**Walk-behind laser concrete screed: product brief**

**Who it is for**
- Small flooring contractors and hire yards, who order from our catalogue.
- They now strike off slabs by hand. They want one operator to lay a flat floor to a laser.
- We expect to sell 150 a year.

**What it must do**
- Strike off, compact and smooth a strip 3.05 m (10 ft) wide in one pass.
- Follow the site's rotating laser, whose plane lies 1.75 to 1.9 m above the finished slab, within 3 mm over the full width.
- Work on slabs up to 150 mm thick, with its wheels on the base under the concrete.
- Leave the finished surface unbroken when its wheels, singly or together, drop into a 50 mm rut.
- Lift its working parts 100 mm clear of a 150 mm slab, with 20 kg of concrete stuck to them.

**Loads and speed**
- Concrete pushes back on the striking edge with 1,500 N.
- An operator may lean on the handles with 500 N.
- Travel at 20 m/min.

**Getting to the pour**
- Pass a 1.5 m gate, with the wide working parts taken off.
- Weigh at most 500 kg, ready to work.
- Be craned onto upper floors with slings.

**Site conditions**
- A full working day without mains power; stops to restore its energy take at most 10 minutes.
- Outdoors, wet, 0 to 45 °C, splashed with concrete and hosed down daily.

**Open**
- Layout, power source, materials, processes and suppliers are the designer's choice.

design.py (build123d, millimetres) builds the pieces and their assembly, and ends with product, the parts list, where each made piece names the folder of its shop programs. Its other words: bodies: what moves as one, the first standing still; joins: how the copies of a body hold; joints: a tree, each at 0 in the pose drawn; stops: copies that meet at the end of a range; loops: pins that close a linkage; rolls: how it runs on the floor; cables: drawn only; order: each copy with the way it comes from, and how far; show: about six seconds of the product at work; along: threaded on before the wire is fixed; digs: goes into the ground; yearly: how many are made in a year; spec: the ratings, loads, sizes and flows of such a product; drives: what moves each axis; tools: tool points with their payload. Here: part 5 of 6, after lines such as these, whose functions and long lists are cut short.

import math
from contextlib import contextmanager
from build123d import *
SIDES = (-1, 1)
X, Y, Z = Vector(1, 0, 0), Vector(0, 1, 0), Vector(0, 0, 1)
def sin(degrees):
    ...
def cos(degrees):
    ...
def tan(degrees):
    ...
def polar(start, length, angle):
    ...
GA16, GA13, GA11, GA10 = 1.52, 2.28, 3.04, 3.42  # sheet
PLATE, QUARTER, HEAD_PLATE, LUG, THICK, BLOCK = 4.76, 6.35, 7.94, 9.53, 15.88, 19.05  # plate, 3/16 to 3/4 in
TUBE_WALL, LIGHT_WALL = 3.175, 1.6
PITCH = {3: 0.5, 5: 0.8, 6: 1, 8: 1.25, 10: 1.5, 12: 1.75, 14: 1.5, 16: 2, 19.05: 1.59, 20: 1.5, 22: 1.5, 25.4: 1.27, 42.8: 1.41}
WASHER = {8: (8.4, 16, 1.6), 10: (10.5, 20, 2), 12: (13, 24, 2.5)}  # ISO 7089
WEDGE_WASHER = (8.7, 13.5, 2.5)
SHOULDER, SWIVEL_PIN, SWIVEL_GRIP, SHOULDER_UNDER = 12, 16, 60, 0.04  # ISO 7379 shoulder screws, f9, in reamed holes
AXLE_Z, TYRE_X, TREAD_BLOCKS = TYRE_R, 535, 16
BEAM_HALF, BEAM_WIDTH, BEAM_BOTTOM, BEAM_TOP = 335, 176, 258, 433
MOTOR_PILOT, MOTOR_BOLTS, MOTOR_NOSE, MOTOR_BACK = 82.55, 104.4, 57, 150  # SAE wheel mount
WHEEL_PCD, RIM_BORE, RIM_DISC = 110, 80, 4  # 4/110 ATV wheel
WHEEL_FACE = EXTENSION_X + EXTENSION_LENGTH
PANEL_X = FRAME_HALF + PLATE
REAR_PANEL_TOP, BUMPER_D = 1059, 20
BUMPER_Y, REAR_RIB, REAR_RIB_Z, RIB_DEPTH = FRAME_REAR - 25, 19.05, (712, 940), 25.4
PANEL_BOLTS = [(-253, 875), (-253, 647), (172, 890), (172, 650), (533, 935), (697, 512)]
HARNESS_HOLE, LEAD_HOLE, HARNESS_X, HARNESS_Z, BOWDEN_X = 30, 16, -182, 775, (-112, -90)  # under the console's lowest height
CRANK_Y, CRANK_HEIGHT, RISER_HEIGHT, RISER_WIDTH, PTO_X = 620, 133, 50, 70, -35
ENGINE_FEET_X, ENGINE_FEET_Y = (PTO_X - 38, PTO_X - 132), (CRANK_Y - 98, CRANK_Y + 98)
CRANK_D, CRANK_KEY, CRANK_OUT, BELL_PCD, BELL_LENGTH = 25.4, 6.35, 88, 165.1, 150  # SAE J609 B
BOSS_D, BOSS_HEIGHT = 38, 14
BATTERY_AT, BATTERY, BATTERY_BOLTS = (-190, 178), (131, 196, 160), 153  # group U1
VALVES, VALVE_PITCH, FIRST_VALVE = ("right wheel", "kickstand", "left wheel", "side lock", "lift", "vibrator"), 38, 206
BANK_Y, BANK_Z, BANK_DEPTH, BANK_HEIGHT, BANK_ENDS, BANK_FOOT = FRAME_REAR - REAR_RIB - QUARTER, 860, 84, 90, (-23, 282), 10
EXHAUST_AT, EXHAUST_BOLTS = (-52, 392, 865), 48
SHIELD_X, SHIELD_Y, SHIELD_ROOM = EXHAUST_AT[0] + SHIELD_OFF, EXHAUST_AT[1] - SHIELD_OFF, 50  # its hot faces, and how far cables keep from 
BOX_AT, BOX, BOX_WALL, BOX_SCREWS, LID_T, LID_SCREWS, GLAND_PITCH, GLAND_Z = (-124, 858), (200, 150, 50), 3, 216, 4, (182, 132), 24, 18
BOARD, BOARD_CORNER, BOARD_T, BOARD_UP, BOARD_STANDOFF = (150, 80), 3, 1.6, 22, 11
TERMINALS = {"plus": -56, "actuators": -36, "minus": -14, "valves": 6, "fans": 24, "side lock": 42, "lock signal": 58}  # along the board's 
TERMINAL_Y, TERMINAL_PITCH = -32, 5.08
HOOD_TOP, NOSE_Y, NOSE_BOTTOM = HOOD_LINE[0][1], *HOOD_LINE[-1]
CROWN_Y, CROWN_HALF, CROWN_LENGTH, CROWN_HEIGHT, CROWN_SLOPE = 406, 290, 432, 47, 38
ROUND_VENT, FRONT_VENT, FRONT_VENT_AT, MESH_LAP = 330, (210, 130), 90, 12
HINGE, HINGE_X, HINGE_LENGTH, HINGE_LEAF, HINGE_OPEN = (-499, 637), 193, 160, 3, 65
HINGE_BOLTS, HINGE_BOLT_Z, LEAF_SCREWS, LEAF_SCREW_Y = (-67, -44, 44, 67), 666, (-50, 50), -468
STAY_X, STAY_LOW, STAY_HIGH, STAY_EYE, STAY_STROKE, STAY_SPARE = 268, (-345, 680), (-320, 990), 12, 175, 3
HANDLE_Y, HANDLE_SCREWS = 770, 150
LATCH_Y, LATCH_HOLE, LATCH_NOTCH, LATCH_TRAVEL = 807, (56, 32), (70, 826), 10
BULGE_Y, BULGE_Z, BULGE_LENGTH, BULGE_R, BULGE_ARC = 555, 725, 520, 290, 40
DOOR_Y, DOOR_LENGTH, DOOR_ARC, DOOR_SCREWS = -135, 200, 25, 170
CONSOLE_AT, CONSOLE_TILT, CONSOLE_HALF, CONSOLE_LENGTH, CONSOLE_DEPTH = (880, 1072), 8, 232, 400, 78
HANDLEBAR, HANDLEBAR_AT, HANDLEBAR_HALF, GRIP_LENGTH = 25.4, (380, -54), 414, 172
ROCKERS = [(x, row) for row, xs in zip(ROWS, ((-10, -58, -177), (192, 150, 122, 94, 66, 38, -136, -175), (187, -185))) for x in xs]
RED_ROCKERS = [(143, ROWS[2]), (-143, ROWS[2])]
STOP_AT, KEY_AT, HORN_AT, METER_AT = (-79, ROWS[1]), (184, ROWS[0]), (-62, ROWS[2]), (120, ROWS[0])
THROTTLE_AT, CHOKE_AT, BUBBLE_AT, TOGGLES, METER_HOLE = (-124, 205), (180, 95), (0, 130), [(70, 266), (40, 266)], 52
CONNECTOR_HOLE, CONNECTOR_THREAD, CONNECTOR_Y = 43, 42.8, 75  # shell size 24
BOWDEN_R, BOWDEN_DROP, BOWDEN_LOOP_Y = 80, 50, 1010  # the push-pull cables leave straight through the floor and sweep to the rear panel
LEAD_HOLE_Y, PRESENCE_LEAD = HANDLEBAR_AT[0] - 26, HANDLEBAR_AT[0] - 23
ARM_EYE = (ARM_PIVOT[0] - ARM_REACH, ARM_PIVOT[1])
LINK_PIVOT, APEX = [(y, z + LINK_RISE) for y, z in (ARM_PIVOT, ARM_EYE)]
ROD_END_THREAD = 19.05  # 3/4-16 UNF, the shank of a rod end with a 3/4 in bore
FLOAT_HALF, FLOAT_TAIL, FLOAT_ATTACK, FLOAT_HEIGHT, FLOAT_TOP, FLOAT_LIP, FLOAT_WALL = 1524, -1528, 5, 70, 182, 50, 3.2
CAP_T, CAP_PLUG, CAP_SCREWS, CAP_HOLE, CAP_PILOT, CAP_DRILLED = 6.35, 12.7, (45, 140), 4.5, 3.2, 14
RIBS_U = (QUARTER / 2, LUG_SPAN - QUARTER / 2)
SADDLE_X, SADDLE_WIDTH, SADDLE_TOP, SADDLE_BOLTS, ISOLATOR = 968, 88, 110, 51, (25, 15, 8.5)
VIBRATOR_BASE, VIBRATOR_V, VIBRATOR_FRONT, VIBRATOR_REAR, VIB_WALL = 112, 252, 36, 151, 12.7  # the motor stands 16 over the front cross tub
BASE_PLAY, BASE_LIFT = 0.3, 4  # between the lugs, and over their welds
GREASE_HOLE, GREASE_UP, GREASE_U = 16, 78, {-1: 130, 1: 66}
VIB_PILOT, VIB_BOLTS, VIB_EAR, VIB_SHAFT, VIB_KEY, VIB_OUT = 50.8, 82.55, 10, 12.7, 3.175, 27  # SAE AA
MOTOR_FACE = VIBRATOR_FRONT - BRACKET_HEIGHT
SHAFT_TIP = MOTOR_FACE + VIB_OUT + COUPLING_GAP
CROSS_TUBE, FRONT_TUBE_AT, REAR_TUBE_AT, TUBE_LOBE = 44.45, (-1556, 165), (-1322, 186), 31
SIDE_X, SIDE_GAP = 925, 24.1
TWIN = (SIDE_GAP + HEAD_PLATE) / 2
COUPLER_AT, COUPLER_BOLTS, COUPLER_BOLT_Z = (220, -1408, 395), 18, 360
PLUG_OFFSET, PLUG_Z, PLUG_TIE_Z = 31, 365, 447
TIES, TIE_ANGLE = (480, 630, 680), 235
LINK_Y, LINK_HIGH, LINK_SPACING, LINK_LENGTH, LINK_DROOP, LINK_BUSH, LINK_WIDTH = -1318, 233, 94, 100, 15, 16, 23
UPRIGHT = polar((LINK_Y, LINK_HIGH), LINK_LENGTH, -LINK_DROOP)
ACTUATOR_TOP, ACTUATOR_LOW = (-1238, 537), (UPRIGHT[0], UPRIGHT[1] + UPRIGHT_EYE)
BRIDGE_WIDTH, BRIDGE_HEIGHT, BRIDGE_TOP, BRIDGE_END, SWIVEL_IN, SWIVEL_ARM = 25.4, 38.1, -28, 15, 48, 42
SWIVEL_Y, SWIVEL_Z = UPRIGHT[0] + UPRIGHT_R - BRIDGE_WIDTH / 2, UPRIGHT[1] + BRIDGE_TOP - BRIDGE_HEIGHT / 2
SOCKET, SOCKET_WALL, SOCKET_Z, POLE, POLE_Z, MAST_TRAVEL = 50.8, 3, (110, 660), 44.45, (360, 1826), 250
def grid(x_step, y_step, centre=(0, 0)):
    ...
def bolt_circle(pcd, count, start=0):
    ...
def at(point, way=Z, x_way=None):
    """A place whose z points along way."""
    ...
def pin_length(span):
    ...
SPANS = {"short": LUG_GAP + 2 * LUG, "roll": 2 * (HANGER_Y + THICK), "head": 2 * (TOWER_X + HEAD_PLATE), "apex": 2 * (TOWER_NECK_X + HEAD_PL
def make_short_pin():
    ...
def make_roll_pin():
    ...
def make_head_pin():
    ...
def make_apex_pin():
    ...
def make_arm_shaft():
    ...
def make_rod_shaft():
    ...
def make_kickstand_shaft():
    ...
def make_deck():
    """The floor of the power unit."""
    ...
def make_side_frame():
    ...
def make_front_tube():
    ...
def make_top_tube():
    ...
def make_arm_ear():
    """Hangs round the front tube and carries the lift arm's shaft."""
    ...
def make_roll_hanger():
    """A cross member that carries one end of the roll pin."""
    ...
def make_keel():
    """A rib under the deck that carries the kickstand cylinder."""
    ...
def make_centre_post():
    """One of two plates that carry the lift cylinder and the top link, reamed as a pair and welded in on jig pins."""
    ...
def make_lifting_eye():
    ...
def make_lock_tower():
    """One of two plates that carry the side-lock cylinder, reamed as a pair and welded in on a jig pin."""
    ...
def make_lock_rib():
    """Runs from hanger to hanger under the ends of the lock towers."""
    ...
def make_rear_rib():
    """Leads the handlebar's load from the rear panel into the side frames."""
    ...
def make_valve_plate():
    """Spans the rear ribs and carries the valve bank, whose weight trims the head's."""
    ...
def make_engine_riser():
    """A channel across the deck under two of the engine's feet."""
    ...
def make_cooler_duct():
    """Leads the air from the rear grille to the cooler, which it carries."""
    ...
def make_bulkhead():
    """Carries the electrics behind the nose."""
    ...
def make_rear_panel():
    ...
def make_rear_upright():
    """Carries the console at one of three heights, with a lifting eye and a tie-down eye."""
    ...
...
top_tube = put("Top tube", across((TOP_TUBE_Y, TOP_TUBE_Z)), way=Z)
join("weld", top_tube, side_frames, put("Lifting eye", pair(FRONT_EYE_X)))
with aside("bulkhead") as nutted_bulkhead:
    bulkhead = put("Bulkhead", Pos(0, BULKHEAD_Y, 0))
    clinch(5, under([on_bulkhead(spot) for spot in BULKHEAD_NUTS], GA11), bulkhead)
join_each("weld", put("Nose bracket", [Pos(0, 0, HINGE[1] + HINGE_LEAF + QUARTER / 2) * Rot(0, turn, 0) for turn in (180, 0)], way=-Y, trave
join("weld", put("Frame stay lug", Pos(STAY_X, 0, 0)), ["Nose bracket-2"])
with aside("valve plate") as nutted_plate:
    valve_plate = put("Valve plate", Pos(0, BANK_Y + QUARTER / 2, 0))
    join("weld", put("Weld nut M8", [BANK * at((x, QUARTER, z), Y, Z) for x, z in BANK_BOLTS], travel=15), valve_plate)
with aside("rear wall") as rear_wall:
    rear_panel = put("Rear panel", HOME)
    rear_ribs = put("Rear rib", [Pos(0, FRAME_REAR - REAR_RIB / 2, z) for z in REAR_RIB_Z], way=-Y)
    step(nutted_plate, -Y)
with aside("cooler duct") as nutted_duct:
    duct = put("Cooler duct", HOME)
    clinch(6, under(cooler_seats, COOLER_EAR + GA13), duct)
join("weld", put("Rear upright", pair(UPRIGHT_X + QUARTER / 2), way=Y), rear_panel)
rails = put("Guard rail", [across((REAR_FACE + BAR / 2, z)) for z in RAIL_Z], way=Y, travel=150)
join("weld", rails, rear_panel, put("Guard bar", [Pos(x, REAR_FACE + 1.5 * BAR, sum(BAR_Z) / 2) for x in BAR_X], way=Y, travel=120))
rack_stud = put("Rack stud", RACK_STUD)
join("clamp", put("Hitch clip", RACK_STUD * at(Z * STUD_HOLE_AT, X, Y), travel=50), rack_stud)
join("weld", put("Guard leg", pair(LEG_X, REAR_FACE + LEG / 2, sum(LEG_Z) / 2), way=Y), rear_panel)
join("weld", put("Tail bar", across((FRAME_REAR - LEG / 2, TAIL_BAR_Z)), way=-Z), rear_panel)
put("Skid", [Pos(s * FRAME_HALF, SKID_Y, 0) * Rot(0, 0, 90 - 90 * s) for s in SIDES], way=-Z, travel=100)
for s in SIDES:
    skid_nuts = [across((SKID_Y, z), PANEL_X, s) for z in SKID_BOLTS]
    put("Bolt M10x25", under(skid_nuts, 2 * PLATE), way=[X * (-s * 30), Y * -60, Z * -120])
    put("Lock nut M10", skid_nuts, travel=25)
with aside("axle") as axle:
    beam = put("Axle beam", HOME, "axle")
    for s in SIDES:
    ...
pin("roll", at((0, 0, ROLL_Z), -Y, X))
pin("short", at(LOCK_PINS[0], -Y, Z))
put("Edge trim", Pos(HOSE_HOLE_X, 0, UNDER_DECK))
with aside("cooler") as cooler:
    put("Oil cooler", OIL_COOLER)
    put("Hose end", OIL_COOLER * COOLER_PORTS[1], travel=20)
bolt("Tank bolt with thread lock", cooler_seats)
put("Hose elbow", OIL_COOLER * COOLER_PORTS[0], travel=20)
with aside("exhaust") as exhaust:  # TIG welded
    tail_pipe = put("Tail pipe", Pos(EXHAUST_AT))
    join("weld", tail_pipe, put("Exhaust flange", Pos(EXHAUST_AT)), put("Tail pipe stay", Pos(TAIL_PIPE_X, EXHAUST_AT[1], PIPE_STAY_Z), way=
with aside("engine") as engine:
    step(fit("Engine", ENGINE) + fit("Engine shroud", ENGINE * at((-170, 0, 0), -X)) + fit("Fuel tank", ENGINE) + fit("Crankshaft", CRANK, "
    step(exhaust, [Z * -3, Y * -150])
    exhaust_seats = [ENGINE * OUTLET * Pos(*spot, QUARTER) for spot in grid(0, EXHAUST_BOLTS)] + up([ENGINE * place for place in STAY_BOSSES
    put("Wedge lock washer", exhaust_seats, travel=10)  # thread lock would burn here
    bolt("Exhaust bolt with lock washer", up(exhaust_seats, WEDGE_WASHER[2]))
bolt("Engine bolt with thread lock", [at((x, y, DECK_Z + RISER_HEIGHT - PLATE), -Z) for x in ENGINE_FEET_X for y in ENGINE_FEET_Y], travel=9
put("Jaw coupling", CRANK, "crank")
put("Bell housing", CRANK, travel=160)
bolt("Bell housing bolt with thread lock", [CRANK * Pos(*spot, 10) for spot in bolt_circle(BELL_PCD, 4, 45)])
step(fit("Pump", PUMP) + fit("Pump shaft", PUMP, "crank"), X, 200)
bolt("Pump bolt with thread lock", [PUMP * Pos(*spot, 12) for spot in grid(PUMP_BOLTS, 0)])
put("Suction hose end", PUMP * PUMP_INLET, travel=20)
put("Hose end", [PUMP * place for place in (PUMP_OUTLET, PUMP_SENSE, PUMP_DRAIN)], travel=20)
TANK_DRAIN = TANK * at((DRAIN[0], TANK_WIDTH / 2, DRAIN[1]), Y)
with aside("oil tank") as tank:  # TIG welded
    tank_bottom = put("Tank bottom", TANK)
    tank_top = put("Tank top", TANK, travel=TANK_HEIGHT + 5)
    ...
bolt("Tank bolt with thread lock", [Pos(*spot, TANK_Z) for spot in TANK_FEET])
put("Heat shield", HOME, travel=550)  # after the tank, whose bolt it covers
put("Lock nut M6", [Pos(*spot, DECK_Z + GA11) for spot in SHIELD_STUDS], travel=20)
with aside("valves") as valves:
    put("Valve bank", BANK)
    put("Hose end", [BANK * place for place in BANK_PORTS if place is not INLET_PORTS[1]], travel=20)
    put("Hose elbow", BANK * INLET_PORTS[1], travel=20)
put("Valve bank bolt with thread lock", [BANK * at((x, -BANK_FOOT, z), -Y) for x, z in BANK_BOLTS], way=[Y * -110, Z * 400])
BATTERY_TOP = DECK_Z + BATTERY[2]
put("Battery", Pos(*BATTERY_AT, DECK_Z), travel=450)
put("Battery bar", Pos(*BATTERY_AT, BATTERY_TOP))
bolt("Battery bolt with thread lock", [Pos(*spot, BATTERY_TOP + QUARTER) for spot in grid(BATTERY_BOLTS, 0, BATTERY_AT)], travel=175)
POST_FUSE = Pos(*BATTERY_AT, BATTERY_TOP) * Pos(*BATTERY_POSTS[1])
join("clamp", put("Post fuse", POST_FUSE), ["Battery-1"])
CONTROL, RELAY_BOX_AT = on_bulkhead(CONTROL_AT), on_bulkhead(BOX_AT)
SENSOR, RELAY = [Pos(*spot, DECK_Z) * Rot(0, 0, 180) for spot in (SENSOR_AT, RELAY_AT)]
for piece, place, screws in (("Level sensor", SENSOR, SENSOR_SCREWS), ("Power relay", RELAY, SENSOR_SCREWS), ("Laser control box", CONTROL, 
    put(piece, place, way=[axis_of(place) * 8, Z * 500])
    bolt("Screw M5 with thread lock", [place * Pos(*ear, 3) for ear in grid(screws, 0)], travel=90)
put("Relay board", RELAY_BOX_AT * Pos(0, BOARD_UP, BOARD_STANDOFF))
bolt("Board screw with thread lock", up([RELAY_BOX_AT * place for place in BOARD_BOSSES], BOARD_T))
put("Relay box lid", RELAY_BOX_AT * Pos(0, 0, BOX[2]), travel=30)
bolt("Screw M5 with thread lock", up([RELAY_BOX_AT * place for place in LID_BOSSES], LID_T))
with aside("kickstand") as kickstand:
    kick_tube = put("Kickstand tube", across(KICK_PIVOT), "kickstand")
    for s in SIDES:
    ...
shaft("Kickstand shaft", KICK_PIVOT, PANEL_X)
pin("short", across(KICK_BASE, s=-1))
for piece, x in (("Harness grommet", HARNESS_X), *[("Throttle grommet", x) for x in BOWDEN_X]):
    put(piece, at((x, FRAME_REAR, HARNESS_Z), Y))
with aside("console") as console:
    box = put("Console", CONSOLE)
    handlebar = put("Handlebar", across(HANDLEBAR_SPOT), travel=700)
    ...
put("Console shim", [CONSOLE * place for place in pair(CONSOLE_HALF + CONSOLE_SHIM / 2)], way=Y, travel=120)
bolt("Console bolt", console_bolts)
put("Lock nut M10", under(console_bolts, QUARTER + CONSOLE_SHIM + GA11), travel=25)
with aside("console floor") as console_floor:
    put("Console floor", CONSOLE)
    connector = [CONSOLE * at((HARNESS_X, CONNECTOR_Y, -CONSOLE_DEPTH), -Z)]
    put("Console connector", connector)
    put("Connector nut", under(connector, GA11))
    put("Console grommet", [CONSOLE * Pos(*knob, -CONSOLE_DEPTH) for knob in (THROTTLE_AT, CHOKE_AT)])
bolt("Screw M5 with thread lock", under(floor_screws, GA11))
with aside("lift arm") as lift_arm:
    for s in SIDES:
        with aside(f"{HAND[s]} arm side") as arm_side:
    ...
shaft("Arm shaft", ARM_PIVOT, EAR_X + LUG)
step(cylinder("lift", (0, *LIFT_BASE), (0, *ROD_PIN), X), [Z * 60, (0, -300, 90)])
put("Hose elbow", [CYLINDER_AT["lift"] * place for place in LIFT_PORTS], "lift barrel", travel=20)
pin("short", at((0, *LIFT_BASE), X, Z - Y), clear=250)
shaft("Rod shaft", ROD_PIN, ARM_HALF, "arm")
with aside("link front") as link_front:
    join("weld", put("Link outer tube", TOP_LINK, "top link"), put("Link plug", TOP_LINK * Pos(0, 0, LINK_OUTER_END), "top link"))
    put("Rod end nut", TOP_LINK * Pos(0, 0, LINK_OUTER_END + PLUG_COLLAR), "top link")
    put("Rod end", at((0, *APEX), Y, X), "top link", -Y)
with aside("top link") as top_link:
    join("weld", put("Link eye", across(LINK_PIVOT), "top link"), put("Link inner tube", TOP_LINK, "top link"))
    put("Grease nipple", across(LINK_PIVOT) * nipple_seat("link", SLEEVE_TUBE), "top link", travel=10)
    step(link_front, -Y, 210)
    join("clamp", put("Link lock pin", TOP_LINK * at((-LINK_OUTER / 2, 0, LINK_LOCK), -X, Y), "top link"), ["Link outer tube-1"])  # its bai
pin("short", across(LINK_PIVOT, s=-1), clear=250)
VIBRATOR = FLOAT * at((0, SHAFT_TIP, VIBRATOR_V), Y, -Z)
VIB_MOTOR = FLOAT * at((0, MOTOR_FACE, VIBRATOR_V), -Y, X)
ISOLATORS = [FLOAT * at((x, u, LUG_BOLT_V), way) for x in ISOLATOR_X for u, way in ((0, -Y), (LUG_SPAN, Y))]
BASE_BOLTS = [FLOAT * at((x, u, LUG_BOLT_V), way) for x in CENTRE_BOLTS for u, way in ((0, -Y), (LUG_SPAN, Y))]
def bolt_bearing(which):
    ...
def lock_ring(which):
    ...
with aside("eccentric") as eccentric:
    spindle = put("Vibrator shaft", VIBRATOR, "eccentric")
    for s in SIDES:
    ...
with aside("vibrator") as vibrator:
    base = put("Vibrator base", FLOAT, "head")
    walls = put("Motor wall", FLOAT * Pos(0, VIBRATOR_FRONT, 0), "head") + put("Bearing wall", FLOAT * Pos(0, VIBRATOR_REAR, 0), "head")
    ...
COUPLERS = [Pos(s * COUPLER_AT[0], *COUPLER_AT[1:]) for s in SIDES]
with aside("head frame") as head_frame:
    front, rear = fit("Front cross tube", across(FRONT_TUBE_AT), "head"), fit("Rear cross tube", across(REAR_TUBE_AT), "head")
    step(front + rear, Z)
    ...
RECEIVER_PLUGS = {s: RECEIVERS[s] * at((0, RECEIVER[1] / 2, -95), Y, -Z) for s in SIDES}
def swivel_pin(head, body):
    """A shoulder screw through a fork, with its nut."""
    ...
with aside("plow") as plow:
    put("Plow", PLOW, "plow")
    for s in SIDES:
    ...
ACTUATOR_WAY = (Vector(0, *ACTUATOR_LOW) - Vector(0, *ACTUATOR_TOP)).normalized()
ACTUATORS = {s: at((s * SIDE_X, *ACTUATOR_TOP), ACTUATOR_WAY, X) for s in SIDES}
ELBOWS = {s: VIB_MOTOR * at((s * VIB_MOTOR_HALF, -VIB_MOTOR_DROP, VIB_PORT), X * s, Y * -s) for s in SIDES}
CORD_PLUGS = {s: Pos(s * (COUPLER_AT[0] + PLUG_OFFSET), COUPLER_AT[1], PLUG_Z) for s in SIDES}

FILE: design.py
LEVELS = {"upper": 0, "lower": LINK_SPACING}


def link_pin(s, spot, body):
    """A shoulder screw through twin plates, from the inside, with its nut."""
    head = [across(spot, 20 - SIDE_X, -s)]
    bolt("Link pin", head, body, travel=60)
    put("Lock nut M10", under(head, 40), body, travel=18)


with aside("head") as head:
    float_beam = put("Float", FLOAT, "head")
    lugs = put("Side lug", [FLOAT * Pos(s * SADDLE_X, u, 0) for s in SIDES for u in RIBS_U], "head") + put("Centre lug", [FLOAT * Pos(0, u, 0) for u in RIBS_U], "head")
    join("weld", lugs, float_beam)  # TIG all round, and ground smooth at the toes
    for s in SIDES:
        put(f"{HAND[s].title()} float cap", FLOAT * Pos(s * FLOAT_HALF, 0, 0), "head", X * s)
    bolt("Float cap screw", [FLOAT * Pos(s * (FLOAT_HALF - CAP_PLUG / 2), u, FLOAT_HEIGHT) for s in SIDES for u in CAP_SCREWS], "head")
    step(vibrator, axis_of(FLOAT))
    for s in SIDES:
        for seat in under(BASE_BOLTS[::s][4:], 2 * QUARTER + BASE_PLAY):
            put("Lock nut M10", seat, "head", X * s, 110)
    bolt("Vibrator bolt", BASE_BOLTS, "head", washer=10)
    put("Isolator", ISOLATORS, "head")
    put("Lock nut M8", under(ISOLATORS, QUARTER), "head", travel=20)
    step(head_frame, axis_of(FLOAT), 250)
    bolt("Isolator bolt with thread lock", up(ISOLATORS, ISOLATOR[1] + PLATE), "head", washer=8)
    put("Motor bracket", VIB_MOTOR, "head")
    bolt_bearing("front")  # drawn tight while a mandrel in the bracket's bore centres the coupling
    lock_ring("rear")  # last, when both housings are tight, so that neither bearing is preloaded
    put("Vibrator cover", FLOAT, "head", [axis_of(FLOAT) * 10, Plane(FLOAT).y_dir * 250])
    bolt("Screw M5 with thread lock", [FLOAT * on_housing(s, u + VIB_WALL / 2, GA13) for s in SIDES for u in (VIBRATOR_FRONT, VIBRATOR_REAR)], "head")
    join("snap", put("Blanking plug", [FLOAT * on_housing(s, GREASE_U[s], up=GREASE_UP) for s in SIDES], "head", travel=10), ["Vibrator cover-1"])
    step(fit("Vibrator motor", VIB_MOTOR, "head") + fit("Vibrator motor shaft", VIBRATOR * Pos(0, 0, MOTOR_FACE - SHAFT_TIP), "eccentric"), axis_of(VIB_MOTOR))
    motor_screws = [VIB_MOTOR * Pos(0, s * VIB_BOLTS / 2, 10) for s in SIDES]
    put("Washer M10", motor_screws, "head", travel=80)
    bolt("Cap screw with thread lock", up(motor_screws, WASHER[10][2]), "head", travel=80)
    put("Motor elbow", list(ELBOWS.values()), "head", travel=15)
    for s in SIDES:
        upright, x = f"{HAND[s]} upright", s * SIDE_X
        for level, drop in LEVELS.items():
            link, place = f"{HAND[s]} {level} link", Pos(x, LINK_Y, LINK_HIGH - drop) * Rot(-LINK_DROOP, 0, 0)
            with aside(link) as bushed_link:
                bar = put("Plow link", place, link)
                join("press", put("Link bush", [place * across((y, 0)) for y in (0, LINK_LENGTH)], link), bar)  # sold 0.04 oversize and drawn at its nominal 16
            step(bushed_link, Y)
            link_pin(s, (LINK_Y, LINK_HIGH - drop), "head")
        with aside(upright) as upright_group:
            bridge = put("Bridge", Pos(s * (SIDE_X - SWIVEL_IN), SWIVEL_Y, UPRIGHT[1] + BRIDGE_TOP) * Rot(0, 0, 90 - 90 * s), upright)
            join("weld", put("Upright plate", [Pos(x + i * TWIN, *UPRIGHT) for i in SIDES], upright, -Y), bridge)
        step(upright_group, Y)
        for drop in LEVELS.values():
            link_pin(s, (UPRIGHT[0], UPRIGHT[1] - drop), upright)
        eyes = {"Actuator": (ACTUATORS[s], f"{HAND[s]} actuator"), "Actuator rod": (at((x, *ACTUATOR_LOW), ACTUATOR_WAY, X), f"{HAND[s]} actuator rod")}
        with aside(f"{HAND[s]} actuator") as bushed_actuator:
            halves = step([fit(piece, *eye)[0] for piece, eye in eyes.items()], Y)
            join_each("press", [put("Eye bush", place * across((0, 0)), body)[0] for place, body in eyes.values()], halves)
        step(bushed_actuator, Y)
        link_pin(s, ACTUATOR_TOP, "head")
        link_pin(s, ACTUATOR_LOW, upright)
    step(plow, Y, 200)
    for s in SIDES:
        swivel_pin(Pos(s * (SIDE_X - SWIVEL_IN), SWIVEL_Y, SWIVEL_Z + SWIVEL_GRIP / 2), f"{HAND[s]} swivel")
    for i, s in enumerate(SIDES):
        ties = [at((s * x, *REAR_TUBE_AT), X, (0, cos(TIE_ANGLE), sin(TIE_ANGLE))) for x in TIES]
        join("tie", put("Cable tie", ties, "head", in_place="tied"), rear)
        plug = put("Cord plug", CORD_PLUGS[s], "head", X * s)
        join("tie", put("Plug tie", at((s * COUPLER_AT[0], COUPLER_AT[1], PLUG_TIE_Z), Z, X * s), "head", in_place="tied"), plug, [f"Quick coupler-{i + 1}"])
step(head, -Y, 150)
pin("head", at((0, *ARM_EYE), X, Z), "head")
pin("apex", at((0, *APEX), X, Z), "head")

# ---------------------------------------------------------------- panels, wheels and hood
for s in SIDES:
    bulge_at = Pos(s * (PANEL_X + GA13 - BULGE_R * cos(BULGE_ARC)), BULGE_Y, BULGE_Z) * Rot(0, 90 - 90 * s, 0)
    with aside(f"{HAND[s]} side panel") as side_panel:
        panel = put("Side panel", Pos(s * (PANEL_X + GA13 / 2), 0, 0))
        door_screws = [bulge_at * Location(on_bulge(DOOR_Y + end * DOOR_SCREWS / 2, 0)) for end in SIDES]
        with aside(f"{HAND[s]} bulge") as nutted_bulge:
            bulge = put("Bulge", bulge_at)
            clinch(5, under(door_screws, 0), bulge)
        step(nutted_bulge, X * s)
        join("weld", bulge, panel)
        for end in SIDES:
            join("weld", put("Bulge end", bulge_at * Pos(0, end * (BULGE_LENGTH - GA13) / 2, 0), way=Y * end), bulge, panel)
        put("Service door", bulge_at, way=X * s)
        put("Wing screw", up(door_screws, 2 * GA13))
    step(side_panel, X * s)
    bolt("Panel bolt with thread lock", [across(spot, PANEL_X + GA13, s) for spot in PANEL_BOLTS], washer=8)
    wheel = f"{HAND[s]} wheel"
    step(fit("Tyre", at((s * TYRE_X, 0, AXLE_Z), X, -Z), wheel) + fit("Rim", on_axle(s, TYRE_X), wheel), X * s, 150)
    bolt("Lug bolt with thread lock", [on_axle(s, WHEEL_FACE + RIM_DISC) * Pos(*spot) for spot in bolt_circle(WHEEL_PCD, 4, 45)], wheel, travel=190)
join("glue", put("Hood bumper", pair(240, BUMPER_Y, REAR_PANEL_TOP)), rear_panel)
LATCH = Pos(0, LATCH_Y, HOOD_TOP)
STAY = at((STAY_X - STAY_EYE / 2, *STAY_HIGH), Vector(0, *STAY_LOW) - Vector(0, *STAY_HIGH), X)
step(fit("Gas spring", STAY, "stay") + fit("Gas spring rod", STAY * Pos(0, 0, STAY_LENGTH), "stay rod"), -Y)
put("Stay pin with thread lock", at((STAY_X - STAY_EYE, *STAY_LOW), -X), travel=30)
with aside("hood") as hood:
    skin = put("Hood", HOME, "hood")
    with aside("crown") as crown:
        CROWN = Pos(0, CROWN_Y, HOOD_TOP + CROWN_HEIGHT)
        lid = put("Hood crown", CROWN, "hood")
        join("weld", put("Round mesh", CROWN * Pos(0, 0, -GA13), "hood", -Z), lid)
    step(crown, Z)
    join("weld", skin, lid, put("Front mesh", Location(hood_facet(1, GA13)) * Pos(0, -FRONT_VENT_AT, 0), "hood", -hood_facet(1).z_dir))
    join("weld", put("Hood stay lug", Pos(STAY_X, 0, 0), "hood", -Z), skin)
    latch = fit("Hood latch", LATCH, "hood")
    step(latch + fit("Hood latch pawl", LATCH, "latch pawl"), Z)
    join("snap", latch, skin)
    put("Hood handle", Pos(0, HANDLE_Y, HOOD_TOP), "hood")
    bolt("Screw M6 with thread lock", [at((x, y, HOOD_TOP - GA13), -Z) for x, y in grid(HANDLE_SCREWS, 0, (0, HANDLE_Y))], "hood")
    for place in pair(HINGE_X, *HINGE):
        step(fit("Hinge", place) + fit("Hinge leaf", place, "hood"), -Z)
    hinge_bolts = [at((s * HINGE_X + x, NOSE_Y, HINGE_BOLT_Z), -Y) for s in SIDES for x in HINGE_BOLTS]
    bolt("Bolt M8x20", hinge_bolts, "hood", washer=8)
    put("Lock nut M8", under(hinge_bolts, GA13 + HINGE_LEAF), "hood", travel=20)
step(hood, [Y * -32, Z * 560])
put("Stay pin with thread lock", at((STAY_X - STAY_EYE, *STAY_HIGH), -X), "hood", [X * -170, (0, -100, -150), Z * -250])
bolt("Screw M6 with thread lock", [at((s * HINGE_X + x, LEAF_SCREW_Y, HINGE[1]), -Z) for s in SIDES for x in LEAF_SCREWS])


# ================================================================ materials, and what is bought
STEEL, STRONG_STEEL, SHAFTING, STAINLESS, BRONZE = "mild steel S235", "structural steel S355", "steel C45", "stainless steel 304", "phosphor bronze"
SHEET_ALLOY, ALLOY, EXTRUSION = "aluminium 5052-H32", "aluminium 6061-T6", "aluminium 6063-T6"
GREY, BLACK, ZINC, OILED, BARE, PLASTIC, RUBBER = "#5b6775 paint", "#1b1c1e paint", "zinc steel", "blackened steel", "aluminium", "black plastic", "black rubber"
UNITS = {
    "wheel": "ATV wheel: tyre 28 x 10-12 on a 12 x 7 steel rim, 4/110",
    "wheel motor": "hydraulic orbital wheel motor 300 cm3, 140 bar, 1 1/4 in taper with key and 1-20 UNEF thread, with counterbalance valves",
    "lift": "hydraulic cylinder, bore 50.8, rod 25.4, stroke 89, with counterbalance valve at 70 bar, which holds 10.6 kN",
    "lock": "hydraulic cylinder, bore 38.1, rod 19.05, stroke 70, with counterbalance valves at 50 bar, which hold 4.3 kN, and a 12 V solenoid that opens both ends to their hoses",
    "kickstand": "hydraulic cylinder, bore 38.1, rod 19.05, stroke 39, with a counterbalance valve at 140 bar on each port: "
                 "the rod side's holds the stand down with 12 kN, the cap side's holds it up with 16 kN",
    "caster": "swivel castor with a 220 pneumatic wheel",
    "engine": "four-stroke petrol motor 404 cm3, 10.3 kW at 3600 rpm, electric start, 12 V charging coil and regulator, 7 L tank, guarded silencer with gasket",
    "pump": "load-sensing piston pump 10 cm3 with pressure cut-off at 140 bar and signal bleed, SAE A",
    "vibrator motor": "hydraulic gear motor 2 cm3, 5500 rpm, drained inside to its low side, SAE AA",
    "front bearing": "two-bolt flange ball bearing UCFL205-16 with set-screw collar, bore 25.4, holes for 3/8 in bolts",
    "rear bearing": "two-bolt flange ball bearing UCFL204-12 with set-screw collar, bore 19.05",
    "actuator": "linear actuator 12 V 6 A, 1100 N at 25 mm/s, 1500 N peak, stroke 100, with holding brake, limit switches and potentiometer",
    "receiver": "laser receiver 12 V with mast clamp",
    "stay": "gas spring stay 200 N with damper, stroke 175",
    "latch": "snap-in slam latch with sprung slide",
    "hinge": "steel butt hinge 160 with a 65 degree stop",
}


def thread(male, d, z0, z1, place=HOME):
    return {"male": male, "d": d, "pitch": PITCH[d], "from": (place * Pos(0, 0, z0)).position, "to": (place * Pos(0, 0, z1)).position}


def unit(name, finish, material, grams, threads=()):
    return {"bought": name, "finish": finish, "material": material, "grams": grams, **({"threads": threads} if threads else {})}


ENGINE_THREADS = [thread(False, 10, 0, 24, Pos(x - PTO_X, y - CRANK_Y, -CRANK_HEIGHT)) for x in ENGINE_FEET_X for y in ENGINE_FEET_Y]
ENGINE_THREADS += [thread(False, 8, 0, -20, ALONG_CRANK * Pos(*spot)) for spot in bolt_circle(BELL_PCD, 4, 45)]
ENGINE_THREADS += [thread(False, 8, 0, -18, OUTLET * Pos(*spot)) for spot in grid(0, EXHAUST_BOLTS)]
ENGINE_THREADS += [thread(False, 8, 0, -24, place) for place in STAY_BOSSES]


# ================================================================ hoses and cables
# Supply: one rail of 12 V from the 32 Ah battery, which the engine's coil and regulator charge with 20 A.
#   Starter, 120 A: straight from the battery, 16 mm2 out and back. The key switch works its solenoid through the engine harness.
#   Switched rail, 40 A: battery, 40 A fuse on its post and 50 A power relay, 6 mm2 to two ring lugs on the relay board. The board feeds the actuator
#     drivers (20 A fuse) and the valve drivers and logic (15 A fuse) by a 2.5 mm2 cord each, and the fans and the side lock's solenoid (7.5 A fuse).
#     With both actuators stalled and six coils on, the rail carries 36 A; at work about 14 A.
#   Stop button: one contact drops the power relay, so that all valves centre and the actuators stop; the other earths the ignition. Console harness.
#   Plow actuators, 6 A each (10 A stalled), with their potentiometers and limit switches: drivers in the control box, one two-part cord each.
#   Laser receivers, 0.3 A each, and the level sensor, 0.05 A: inputs of the control box, by the coiled cords and a short lead.
#   Valve coils, 1.7 A each, two on each of six spools: twelve drivers in the control box, by the valve harness. The wheels' drivers are live only
#     while the presence switch is held. The tracking switch is an input: the box then gives both wheels' spools the same current.
#   Side lock's solenoid, 1.7 A: the board's relay, which the control box pulls in at the console's switch, and always while the vibrator runs, so that
#     the machine never screeds with its axle locked. Cooler fans, 3 A together: the board, through the cooler's thermostat.
#   Console switches, presence switch and hour meter: one lead each to the console connector, and from there the harness to the control box.
#     The harness and the throttle and choke cables hang in a loop under the console, which takes up its three heights.
# Oil: tank, pump, valve bank, one section for each motor and cylinder, cooler, return filter, tank; 140 bar, relief at 160. The highest load
#   pressure goes back to the pump's compensator, so that it delivers only what is drawn, and its case drains to the tank. Each section's
#   compensator holds its flow whatever the others' load: 11 L/min at most for the vibrator, 2.7 for each wheel. Signal limiters keep the lift to
#   70 bar and the side lock to 50. At rest both lines of a section are open to tank: the vibrator coasts down, the freed side lock draws and
#   returns its rod's oil, and counterbalance valves hold the wheels and cylinders, the kickstand's both up and down. The vibrator's driver gives
#   3900 to 5500 rpm or nothing, so that it never dwells at the float's 2900 rpm. The cooler sheds the 1.5 kW of losses at 30 K over the air.
def way_through(body, *corners, radius=150):
    """Points and directions along corners, which are rounded; a name among them changes the body."""
    spots = []
    for corner in corners:
        if isinstance(corner, str):
            body = corner
        else:
            spots.append((body, Vector(corner)))
    legs = [b - a for (_, a), (_, b) in zip(spots, spots[1:])]
    needs = [0, *[radius * tan(a.get_angle(b) / 2) for a, b in zip(legs, legs[1:])], 0]
    shares = [min(1, leg.length / (a + b + 1e-9)) for leg, a, b in zip(legs, needs, needs[1:])]
    through = [[*spots[0], legs[0].normalized()]]
    for i, (body, corner) in enumerate(spots[1:], 1):
        back = needs[i] * min(shares[i - 1:i + 1])
        for leg, s in zip(legs[i - 1:i + 1], SIDES):
            point = corner + leg.normalized() * (s * back)
            if (point - through[-1][1]).length > 3:
                through.append([body, point, leg.normalized()])
    return through


def cable(d, *corners, finish=RUBBER, body="frame", radius=None):
    CABLES.append({"d": d, "finish": finish, "through": way_through(body, *corners, radius=radius or 7 * d)})


def tip(place, out=0):
    return (place * Pos(0, 0, out)).position


def shifted(corners, x, z):
    return [c if isinstance(c, str) else Vector(c) + Vector(x, 0, z) for c in corners]


def coil(start, end):
    """The turns of a coiled cord that sags between two points."""
    start, end = Vector(start), Vector(end)
    count = 4 * round((end - start).length / COIL_PITCH)

    def on_coil(i):
        t = i / count
        along = (end - start - Z * (4 * COIL_SAG * (1 - 2 * t))).normalized()
        level = along.cross(Z).normalized()
        return start + (end - start) * t - Z * (4 * COIL_SAG * t * (1 - t)) + (level * cos(90 * i) + along.cross(level) * sin(90 * i)) * COIL_R

    return [["frame", on_coil(i), (on_coil(i + 0.01) - on_coil(i)).normalized()] for i in range(count + 1)]


def run(valve, line):
    """A work hose from the valve bank forward over the tank, to its last corner: line 0 is port A, 1 is port B."""
    start, x = tip(BANK * WORK_PORTS[valve][line], FITTING_LENGTH), 122 - 16 * VALVES.index(valve)
    return [start, start - Y * 110, (x, 400, start.Z), (x, 18 - 36 * line, start.Z)]


def ram_port(which, end, out=0):
    barrel, way, ports = (CYLINDERS[which][i] for i in (0, 5, 6))
    return tip(CYLINDER_AT[which] * at(Z * ports[end], way), barrel / 2 + PORT_HEIGHT + out)


CABLES, HOSE, CORD, LEAD, COIL_CORD, COIL_R, COIL_PITCH, COIL_SAG, RED = [], 12, 6, 4, 4.4, 14, 21, 88, "red plastic"
SLEEVE = [(-22, -400, 770), (-30, -575, 765), "arm", (-48, -600, 545), (-50, -850, 562), "head", (-46, -1180, 712), (-36, -1290, 722)]

# ---------------------------------------------------------------- hoses
suction = [tip(place, BARB_LENGTH) for place in AT["Suction hose end"]]
cable(24, suction[0], suction[0] - Y * 46, suction[1] + Y * 46, suction[1])
pressure, sense = [tip(BANK * place, FITTING_LENGTH) for place in INLET_PORTS[::2]]
warm, back, lift_elbow = [tip(place * HOSE_KNEE, HOSE_LEG) for place in AT["Hose elbow"]]
outlet, compensator, drain = [tip(PUMP * place, FITTING_LENGTH) for place in (PUMP_OUTLET, PUMP_SENSE, PUMP_DRAIN)]
cool = tip(OIL_COOLER * COOLER_PORTS[1], FITTING_LENGTH)
filter_inlet, case_port = (AT["Return filter"][0] * Pos(FILTER_INLET)).position, tip(TANK_DRAIN, BOSS_HEIGHT + FITTING_LENGTH)
cable(16, outlet, (outlet.X, outlet.Y, 1040), (pressure.X, pressure.Y, 1040), pressure)
cable(10, sense, (sense.X, sense.Y, 1020), (compensator.X, compensator.Y, 1020), compensator)
cable(16, back, back - Y * 50, (warm.X, back.Y - 50, warm.Z), warm, radius=50)
cable(16, cool, cool - Y * 45, (256, 610, 604), (256, 470, 604), (244, 440, filter_inlet.Z), filter_inlet + Y * 70, filter_inlet)
cable(HOSE, drain, drain - Y * 42, case_port + Y * 42, case_port)
for s in SIDES:
    for line in range(2):
        *ahead, (x, y, z) = run(f"{HAND[s]} wheel", line)
        cable(HOSE, *ahead, (x, y, z), (x, y, 700), (s * 75, y, 580), "axle", (s * 75, y, AXLE_Z), (s * (BEAM_HALF - MOTOR_BACK - 16), y, AXLE_Z))
lift_ends = [(ram_port("lift", 0, 55), ram_port("lift", 0)), (lift_elbow - axis_of(CYLINDER_AT["lift"]) * 110, lift_elbow)]

for line in range(2):
    *ahead, (x, y, z) = run("side lock", line)
    cable(HOSE, *ahead, (x, y / 3, z), (x, y / 3, ram_port("lock", line).Z), "lock barrel", ram_port("lock", line, 50), ram_port("lock", line))
    *ahead, (x, y, z) = run("kickstand", line)
    under_deck = [(46, 24, 472), (84, 130, 470)] if line == 0 else [(34, -20, 450), (62, 130, 446)]
    cable(HOSE, *ahead, (x, y, z), (under_deck[0][0], y, 600), *under_deck, "kickstand barrel", ram_port("kickstand", 1 - line, 96 - 26 * line), ram_port("kickstand", 1 - line))
    *ahead, (x, y, z) = run("lift", line)
    level = 627 - 36 * line
    cable(HOSE, *ahead, (x, y - 60, z), (-109, y - 90, level), (-109, -280, level), "lift barrel", *lift_ends[line])
cable(34, *SLEEVE, radius=150)
for line, s in enumerate(SIDES):
    (*ahead, (x, y, z)), coupler, lane = run("vibrator", line), COUPLERS[line], 62 + 14 * line
    over = (-62, -1365, 712) if s < 0 else (-10, -1325, 728)
    cable(HOSE, *ahead, (x, y - 30, z), (lane, -130, 718), (lane, -310, 718), *shifted([(-22, -355, 770), *SLEEVE[1:]], 7 * s, 3), over,
          tip(coupler, COUPLER_TOP + 85), tip(coupler, COUPLER_TOP), radius=150)
    elbow = ELBOWS[s] * ELBOW_LEG
    cable(HOSE, tip(coupler, COUPLER_BOTTOM), tip(coupler, COUPLER_BOTTOM - 70), tip(elbow, ELBOW_LENGTH + 75), tip(elbow, ELBOW_LENGTH), body="head")

# ---------------------------------------------------------------- cords to the head
low_sockets = [tip(CONTROL * at((x, -CONTROL_BOX[1] / 2, CONTROL_BOX[2] / 2), -Y), SOCKET_LENGTH) for x in CONTROL_SOCKETS]
face_sockets = [tip(CONTROL * Pos(*spot), CONTROL_BOX[2] + SOCKET_LENGTH) for spot in CONTROL_FACE]
for i, s in enumerate(SIDES):
    start, plug, x = low_sockets[3 - i], CORD_PLUGS[s], s * SIDE_X
    over = (-50, -1345, 695) if s < 0 else (0, -1310, 716)
    cable(CORD, start, (start.X, start.Y, 712), (start.X, -320, 712), *shifted([(-22, -345, 770), *SLEEVE], 4 * s, -9), over, tip(plug, PLUG_LENGTH + 120), tip(plug, PLUG_LENGTH), radius=150)
    tied = polar(REAR_TUBE_AT, CROSS_TUBE / 2 + 4, TIE_ANGLE)
    cable(CORD, tip(plug), tip(plug, -100), (s * 262, -1365, 170), (s * 330, *tied), (s * 800, *tied), (s * 885, -1345, 150), (s * 893, -1368, 225), (s * 893, -1256, 285), (x, -1256, 335),
          (x, -1315, 400), (x, -1300, 585), (x, -1205, 585), f"{HAND[s]} actuator", tip(ACTUATORS[s] * Pos(0, -37, 0), 27), body="head")
    start, socket, level = low_sockets[1 - i], RECEIVER_PLUGS[s] * at((0, 0, 30), X), (838, 742)[i]
    turns = coil((s * 970, -1105, 1450), (s * 70, -548, level + 5))
    down = way_through(f"{HAND[s]} mast", tip(socket, 30), tip(socket, 75), "frame", turns[0][1] - turns[0][2] * 25, turns[0][1], radius=25)
    home = way_through("frame", turns[-1][1], turns[-1][1] + turns[-1][2] * 20, (s * 18, -520, level), (s * 18, -420, level), (start.X, -345, 705), (start.X, start.Y, 705), start, radius=25)
    CABLES.append({"d": COIL_CORD, "finish": RUBBER, "through": down[:-1] + turns + home[1:]})

# ---------------------------------------------------------------- the wire lanyard that keeps the apex pin's clip
apex_end = Vector(-pin_length(SPANS["apex"]) / 2, *APEX)
cable(1.6, *[apex_end + step for step in ((0, 0, 0), (-14, 18, -8), (-8, 22, -70), (-8, -22, -70), (-6, -20, -8), (0, -18, 0))], finish="stainless steel", body="head", radius=20)

# ---------------------------------------------------------------- supply and controls
minus, plus = [Vector(*BATTERY_AT, BATTERY_TOP + POST_HEIGHT) + Vector(*spot) for spot in BATTERY_POSTS]
starter, earth = tip(ENGINE * STARTER, -20) + Z * 16, (ENGINE * Pos(0, 80, -115)).position
relay_in, relay_out = [tip(RELAY * at((x, -RELAY_BOX[1] / 2, RELAY_BOX[2] / 2), -Y), SOCKET_LENGTH) for x in RELAY_SOCKETS[::-1]]
cool_x, cool_y = SHIELD_X + SHIELD_ROOM, SHIELD_Y - SHIELD_ROOM  # the starter's cables and the fans' lead go round the outside of the heat shield
cable(9, plus, (plus.X, plus.Y, 800), (cool_x, cool_y, 800), (cool_x, 600, 800), (0, 700, 800), (0, 715, starter.Z), starter + X * 55, starter, finish=RED, radius=30)
cable(9, minus, minus + Z * 65, *[(*spot, minus.Z + 65) for spot in ((-110, 190), (-100, cool_y), (cool_x, cool_y), (cool_x, 390))], (cool_x, 400, earth.Z),
      (cool_x, earth.Y, earth.Z), earth)
fused = (POST_FUSE * Pos(FUSE_OUT)).position
cable(5, fused, fused + Z * 60, (-240, 100, 790), (-240, -75, 790), (relay_in.X, -75, relay_in.Z), relay_in, finish=RED)


def from_board(name, drop, *corners, **words):
    """A lead from its terminal, out through its gland and down by drop."""
    terminal, gland = AT["Relay board"][0] * at((TERMINALS[name], TERMINAL_Y - 5, BOARD_T + 5), -Y), RELAY_BOX_AT * GLANDS[name]
    cable(GLAND_BORES[name], tip(terminal), tip(terminal, 14), tip(gland, -BOX_WALL - 16), tip(gland, GLAND_LENGTH + drop), *corners, radius=3.5 * GLAND_BORES[name], **words)


supply, bypass, fans = face_sockets[3], CYLINDER_AT["lock"] * BYPASS, OIL_COOLER * FAN_PLUG
from_board("plus", 80, (-150, -85, 660), relay_out + Y * 33, relay_out, finish=RED)
from_board("minus", 25, (-110, -90, 760), minus + (0, -30, 50), minus)
for name, drop in (("actuators", 60), ("valves", 48), ("lock signal", 36)):
    from_board(name, drop, (0, -125, 770), supply + Y * 40, supply)
from_board("side lock", 30, (-100, -60, 660), "lock barrel", tip(bypass, 35), tip(bypass))
from_board("fans", 24, (-104, -60, 745), (-104, cool_y, 745), (60, cool_y, 745), (60, 365, 745), (64, 420, 600), tip(fans, 250), tip(fans, 10))
sensor = tip(SENSOR * at((0, -SENSOR_BOX[1] / 2, SENSOR_BOX[2] / 2), -Y), SOCKET_LENGTH)
cable(LEAD, sensor, sensor + Y * 25, face_sockets[2] + Y * 45, face_sockets[2])
branch = Vector(111, 690, 1000)
cable(10, face_sockets[1], face_sockets[1] + Y * 70, (face_sockets[1].X, -40, branch.Z), branch - Y * 80, branch)
for place in COILS:
    plug = tip(BANK * place, COIL_PLUG)
    lane = plug.X - VALVE_PITCH / 2
    cable(3, branch, branch + Y * 12, (lane, 715, 980), (lane, 715, plug.Z + math.copysign(22, BANK_Z - plug.Z + 100)), plug - Y * 22, plug, radius=12)


# ---------------------------------------------------------------- console harness, throttle and choke
def in_console(*corners):
    return [(CONSOLE * Pos(corner)).position for corner in corners]


def hanging(x, below):
    """From under the console's floor down, and in through the rear panel."""
    return [*in_console((x, CONNECTOR_Y, -CONSOLE_DEPTH - below)), (x, 925, HARNESS_Z), (x, 785, HARNESS_Z)]


inside = tip(AT["Console connector"][0], -CONNECTOR_IN)
ignition, relay_coil = (ENGINE * Pos(-40, 60, 120)).position, tip(RELAY, RELAY_BOX[2])
forward = [(-34, 785, HARNESS_Z), (-34, 785, 1030), (160, 20, 1030)]
for d, corners in ((14, [*forward, face_sockets[0] + Y * 90, face_sockets[0]]), (LEAD, [*forward, (-170, -100, 900), relay_coil + Z * 70, relay_coil]),
                   (6, [forward[0], (-25, 720, ignition.Z), ignition + X * 55, ignition])):
    cable(d, *hanging(HARNESS_X, CONNECTOR_OUT), *corners, radius=55)
backs = [(spot, ROCKER_DEPTH) for spot in ROCKERS + RED_ROCKERS + [METER_AT]] + [(spot, OPERATOR_DEPTH) for spot in (STOP_AT, KEY_AT, HORN_AT)] + [(spot, TOGGLE_DEPTH) for spot in TOGGLES]
loom = [(HARNESS_X, CONNECTOR_Y, -22), (HARNESS_X + 15, 125, -22), (HARNESS_X + 30, 150, -66)]
for (x, y), depth in backs:
    cable(3, inside, *in_console(*loom, (x, 190, -66), (x, y, -66), (x, y, -depth)))
cable(3, inside, *in_console(*loom, (208, 170, -60), (208, PRESENCE_LEAD, HANDLEBAR_AT[1]), (HANDLEBAR_HALF - GRIP_LENGTH + 2, PRESENCE_LEAD, HANDLEBAR_AT[1])))
for x, knob, lever in zip(BOWDEN_X, (THROTTLE_AT, CHOKE_AT), (-95, -70)):
    end = (ENGINE * Pos(lever, 100, 120)).position
    cable(5, *in_console((*knob, -TOGGLE_DEPTH), (*knob, -CONSOLE_DEPTH - BOWDEN_DROP)), (x, BOWDEN_LOOP_Y, HARNESS_Z), (x, 815, HARNESS_Z), end + Y * 45, end, radius=BOWDEN_R)


# ================================================================ the whole machine
def copies(piece, shape):
    return [place * shape for place in AT[piece]]


if __name__ == "__main__":
    assembly = Compound(children=[
        *copies("Deck", make_deck()),  # Deck
        *copies("Side frame", make_side_frame()),  # Side frame
        *copies("Front tube", make_front_tube()),  # Front tube
        *copies("Top tube", make_top_tube()),  # Top tube
        *copies("Arm ear", make_arm_ear()),  # Arm ear
        *copies("Roll hanger", make_roll_hanger()),  # Roll hanger
        *copies("Keel", make_keel()),  # Keel
        *copies("Lock tower", make_lock_tower()),  # Lock tower
        *copies("Lock rib", make_lock_rib()),  # Lock rib
        *copies("Rear rib", make_rear_rib()),  # Rear rib
        *copies("Valve plate", make_valve_plate()),  # Valve plate
        *copies("Battery tray", make_battery_tray()),  # Battery tray
        *copies("Engine riser", make_engine_riser()),  # Engine riser
        *copies("Cooler duct", make_cooler_duct()),  # Cooler duct
        *copies("Centre post", make_centre_post()),  # Centre post
        *copies("Lifting eye", make_lifting_eye()),  # Lifting eye
        *copies("Bulkhead", make_bulkhead()),  # Bulkhead
        *copies("Nose bracket", make_nose_bracket()),  # Nose bracket
        *copies("Frame stay lug", make_frame_stay_lug()),  # Frame stay lug
        *copies("Rear panel", make_rear_panel()),  # Rear panel
        *copies("Rear upright", make_rear_upright()),  # Rear upright
        *copies("Guard rail", make_guard_rail()),  # Guard rail
        *copies("Guard bar", make_guard_bar()),  # Guard bar
        *copies("Rack stud", make_rack_stud()),  # Rack stud
        *copies("Guard leg", make_guard_leg()),  # Guard leg
        *copies("Tail bar", make_tail_bar()),  # Tail bar
        *copies("Skid", make_skid()),  # Skid
        *copies("Axle beam", make_axle_beam()),  # Axle beam
        *copies("Motor plate", make_motor_plate()),  # Motor plate
        *copies("Inner guard", make_inner_guard()),  # Inner guard
        *copies("Outer guard", make_outer_guard()),  # Outer guard
        *copies("Lock lug", make_lock_lug()),  # Lock lug
        *copies("Lock pad", make_lock_pad()),  # Lock pad
        *copies("Kickstand lever", make_kickstand_lever()),  # Kickstand lever
        *copies("Kickstand arm", make_kickstand_arm()),  # Kickstand arm
        *copies("Caster platform", make_caster_platform()),  # Caster platform
        *copies("Arm side", make_arm_side()),  # Arm side
        *copies("Arm sleeve", make_arm_sleeve()),  # Arm sleeve
        *copies("Arm cheek", make_arm_cheek()),  # Arm cheek
        *copies("Arm bottom", make_arm_bottom()),  # Arm bottom
        *copies("Arm top", make_arm_top()),  # Arm top
        *copies("Link eye", make_link_eye()),  # Link eye
        *copies("Link inner tube", make_link_inner()),  # Link inner tube
        *copies("Link outer tube", make_link_outer()),  # Link outer tube
        *copies("Link plug", make_link_plug()),  # Link plug
        *copies("Vibrator base", make_vibrator_base()),  # Vibrator base
        *copies("Vibrator rib", make_vibrator_rib()),  # Vibrator rib
        *copies("Vibrator floor", make_vibrator_floor()),  # Vibrator floor
        *copies("Motor wall", make_motor_wall()),  # Motor wall
        *copies("Bearing wall", make_bearing_wall()),  # Bearing wall
        *copies("Motor bracket", make_motor_bracket()),  # Motor bracket
        *copies("Roll tube", make_roll_tube()),  # Roll tube
        *copies("Kickstand tube", make_kickstand_tube()),  # Kickstand tube
        *copies("Arm tube", make_arm_tube()),  # Arm tube
        *copies("Arm nose tube", make_arm_nose_tube()),  # Arm nose tube
        *copies("Upright plate", make_upright_plate()),  # Upright plate
        *copies("Bridge", make_bridge()),  # Bridge
        *copies("Battery bar", make_battery_bar()),  # Battery bar
        *copies("Vibrator shaft", make_vibrator_shaft()),  # Vibrator shaft
        *copies("Eccentric weight", make_eccentric_weight()),  # Eccentric weight
        *copies("Short pin", make_short_pin()),  # Short pin
        *copies("Roll pin", make_roll_pin()),  # Roll pin
        *copies("Head pin", make_head_pin()),  # Head pin
        *copies("Apex pin", make_apex_pin()),  # Apex pin
        *copies("Arm shaft", make_arm_shaft()),  # Arm shaft
        *copies("Rod shaft", make_rod_shaft()),  # Rod shaft
        *copies("Kickstand shaft", make_kickstand_shaft()),  # Kickstand shaft
        *copies("Hub", make_hub()),  # Hub
        *copies("Swivel", make_swivel()),  # Swivel
        *copies("Slotted swivel", make_slotted_swivel()),  # Slotted swivel
        *copies("Hood", make_hood()),  # Hood
        *copies("Hood crown", make_hood_crown()),  # Hood crown
        *copies("Console", make_console()),  # Console
        *copies("Console floor", make_console_floor()),  # Console floor
        *copies("Floor lug", make_floor_lug()),  # Floor lug
        *copies("Console shim", make_console_shim()),  # Console shim
        *copies("Vibrator cover", make_vibrator_cover()),  # Vibrator cover
        *copies("Left tower plate", make_left_tower_plate()),  # Left tower plate
        *copies("Right tower plate", make_right_tower_plate()),  # Right tower plate
        *copies("Coupler bracket", make_coupler_bracket()),  # Coupler bracket
        *copies("Saddle", make_saddle()),  # Saddle
        *copies("Wing", make_wing()),  # Wing
        *copies("Guard disc", make_guard_disc()),  # Guard disc
        *copies("Side panel", make_side_panel()),  # Side panel
        *copies("Bulge", make_bulge()),  # Bulge
        *copies("Bulge end", make_bulge_end()),  # Bulge end
        *copies("Service door", make_service_door()),  # Service door
        *copies("Round mesh", make_round_mesh()),  # Round mesh
        *copies("Front mesh", make_front_mesh()),  # Front mesh
        *copies("Tank bottom", make_tank_bottom()),  # Tank bottom
        *copies("Tank top", make_tank_top()),  # Tank top
        *copies("Tank foot", make_tank_foot()),  # Tank foot
        *copies("Hood stay lug", make_hood_stay_lug()),  # Hood stay lug

        *copies("Handlebar", make_handlebar()),  # Handlebar
        *copies("Front cross tube", make_front_cross_tube()),  # Front cross tube
        *copies("Rear cross tube", make_rear_cross_tube()),  # Rear cross tube
        *copies("Side plate", make_side_plate()),  # Side plate
        *copies("Head foot", make_head_foot()),  # Head foot
        *copies("Plow link", make_plow_link()),  # Plow link
        *copies("Plow bracket", make_plow_bracket()),  # Plow bracket
        *copies("Plow web", make_plow_web()),  # Plow web
        *copies("Plow cheek", make_plow_cheek()),  # Plow cheek
        *copies("Plow bar", make_plow_bar()),  # Plow bar
        *copies("Mast plate", make_mast_plate()),  # Mast plate
        *copies("Mast socket", make_mast_socket()),  # Mast socket
        *copies("Wheel extension", make_wheel_extension()),  # Wheel extension
        *copies("Tank boss", make_tank_boss()),  # Tank boss
        *copies("Drain boss", make_drain_boss()),  # Drain boss
        *copies("Tail pipe", make_tail_pipe()),  # Tail pipe
        *copies("Tail pipe stay", make_tail_pipe_stay()),  # Tail pipe stay
        *copies("Exhaust flange", make_exhaust_flange()),  # Exhaust flange
        *copies("Heat shield", make_heat_shield()),  # Heat shield
        *copies("Mast pole", make_mast_pole()),  # Mast pole
        *copies("Left mast clamp", make_left_mast_clamp()),  # Left mast clamp
        *copies("Right mast clamp", make_right_mast_clamp()),  # Right mast clamp
        *copies("Float", make_float()),  # Float
        *copies("Side lug", make_side_lug()),  # Side lug
        *copies("Centre lug", make_centre_lug()),  # Centre lug
        *copies("Plow", make_plow()),  # Plow
        *copies("Left float cap", make_left_cap()),  # Left float cap
        *copies("Right float cap", make_right_cap()),  # Right float cap
        *copies("Relay board", make_relay_board()),  # Relay board
        *copies("Bolt M6x20", make_hex_bolt(6, 20)),  # Bolt M6x20
        *copies("Tank bolt with thread lock", make_hex_bolt(6, 16)),  # Tank bolt with thread lock
        *copies("Pipe clamp bolt with thread lock", make_hex_bolt(6, 80)),  # Pipe clamp bolt with thread lock
        *copies("Panel bolt with thread lock", make_hex_bolt(8, 16)),  # Panel bolt with thread lock
        *copies("Isolator bolt with thread lock", make_hex_bolt(8, 14)),  # Isolator bolt with thread lock
        *copies("Bolt M8x20", make_hex_bolt(8, 20)),  # Bolt M8x20
        *copies("Bolt M8x25", make_hex_bolt(8, 25)),  # Bolt M8x25
        *copies("Bell housing bolt with thread lock", make_hex_bolt(8, 25)),  # Bell housing bolt with thread lock
        *copies("Valve bank bolt with thread lock", make_hex_bolt(8, 25)),  # Valve bank bolt with thread lock
        *copies("Exhaust bolt with lock washer", make_hex_bolt(8, 25)),  # Exhaust bolt with lock washer
        *copies("Shaft bolt with thread lock", make_hex_bolt(10, 20)),  # Shaft bolt with thread lock
        *copies("Bolt M10x25", make_hex_bolt(10, 25)),  # Bolt M10x25
        *copies("Console bolt", make_hex_bolt(10, 30)),  # Console bolt
        *copies("Vibrator bolt", make_hex_bolt(10, 30)),  # Vibrator bolt
        *copies("Front bearing bolt", make_hex_bolt(10, 55)),  # Front bearing bolt
        *copies("Rear bearing bolt", make_hex_bolt(10, 45)),  # Rear bearing bolt
        *copies("Engine bolt with thread lock", make_hex_bolt(10, 25)),  # Engine bolt with thread lock
        *copies("Pump bolt with thread lock", make_hex_bolt(10, 25)),  # Pump bolt with thread lock
        *copies("Wheel motor bolt with thread lock", make_hex_bolt(12, 30)),  # Wheel motor bolt with thread lock
        *copies("Lug bolt with thread lock", make_hex_bolt(12, 30)),  # Lug bolt with thread lock
        *copies("Cap screw with thread lock", make_cap_screw(10, 25)),  # Cap screw with thread lock
        *copies("Extension screw with thread lock", make_cap_screw(12, 35)),  # Extension screw with thread lock
        *copies("Board screw with thread lock", make_button_screw(3, 6)),  # Board screw with thread lock
        *copies("Screw M5 with thread lock", make_button_screw(5, 10)),  # Screw M5 with thread lock
        *copies("Screw M6 with thread lock", make_button_screw(6, 10)),  # Screw M6 with thread lock
        *copies("Wing bolt", make_button_screw(8, 20)),  # Wing bolt
        *copies("Plow screw with thread lock", make_button_screw(8, 25)),  # Plow screw with thread lock
        *copies("Float cap screw", make_tapping_screw()),  # Float cap screw
        *copies("Lock nut M6", make_lock_nut(6)),  # Lock nut M6
        *copies("Lock nut M8", make_lock_nut(8)),  # Lock nut M8
        *copies("Lock nut M10", make_lock_nut(10)),  # Lock nut M10
        *copies("Lock nut M12", make_lock_nut(12)),  # Lock nut M12
        *copies("Washer M8", make_washer(*WASHER[8])),  # Washer M8
        *copies("Washer M10", make_washer(*WASHER[10])),  # Washer M10
        *copies("Washer M12", make_washer(*WASHER[12])),  # Washer M12
        *copies("Wedge lock washer", make_washer(*WEDGE_WASHER)),  # Wedge lock washer
        *copies("Clinch nut M5", make_clinch_nut(5)),  # Clinch nut M5
        *copies("Clinch nut M6", make_clinch_nut(6)),  # Clinch nut M6
        *copies("Clinch stud M6", make_clinch_stud()),  # Clinch stud M6
        *copies("Set screw with thread lock", make_set_screw()),  # Set screw with thread lock
        *copies("Rod end nut", make_thin_nut(ROD_END_THREAD, 28.6, 10.7)),  # Rod end nut
        *copies("Weld nut M8", make_thin_nut(8, 14, 6.5)),  # Weld nut M8
        *copies("Mast plug", make_tube_plug(POLE, LIGHT_WALL)),  # Mast plug
        *copies("Battery bolt with thread lock", make_hex_bolt(6, 170)),  # Battery bolt with thread lock
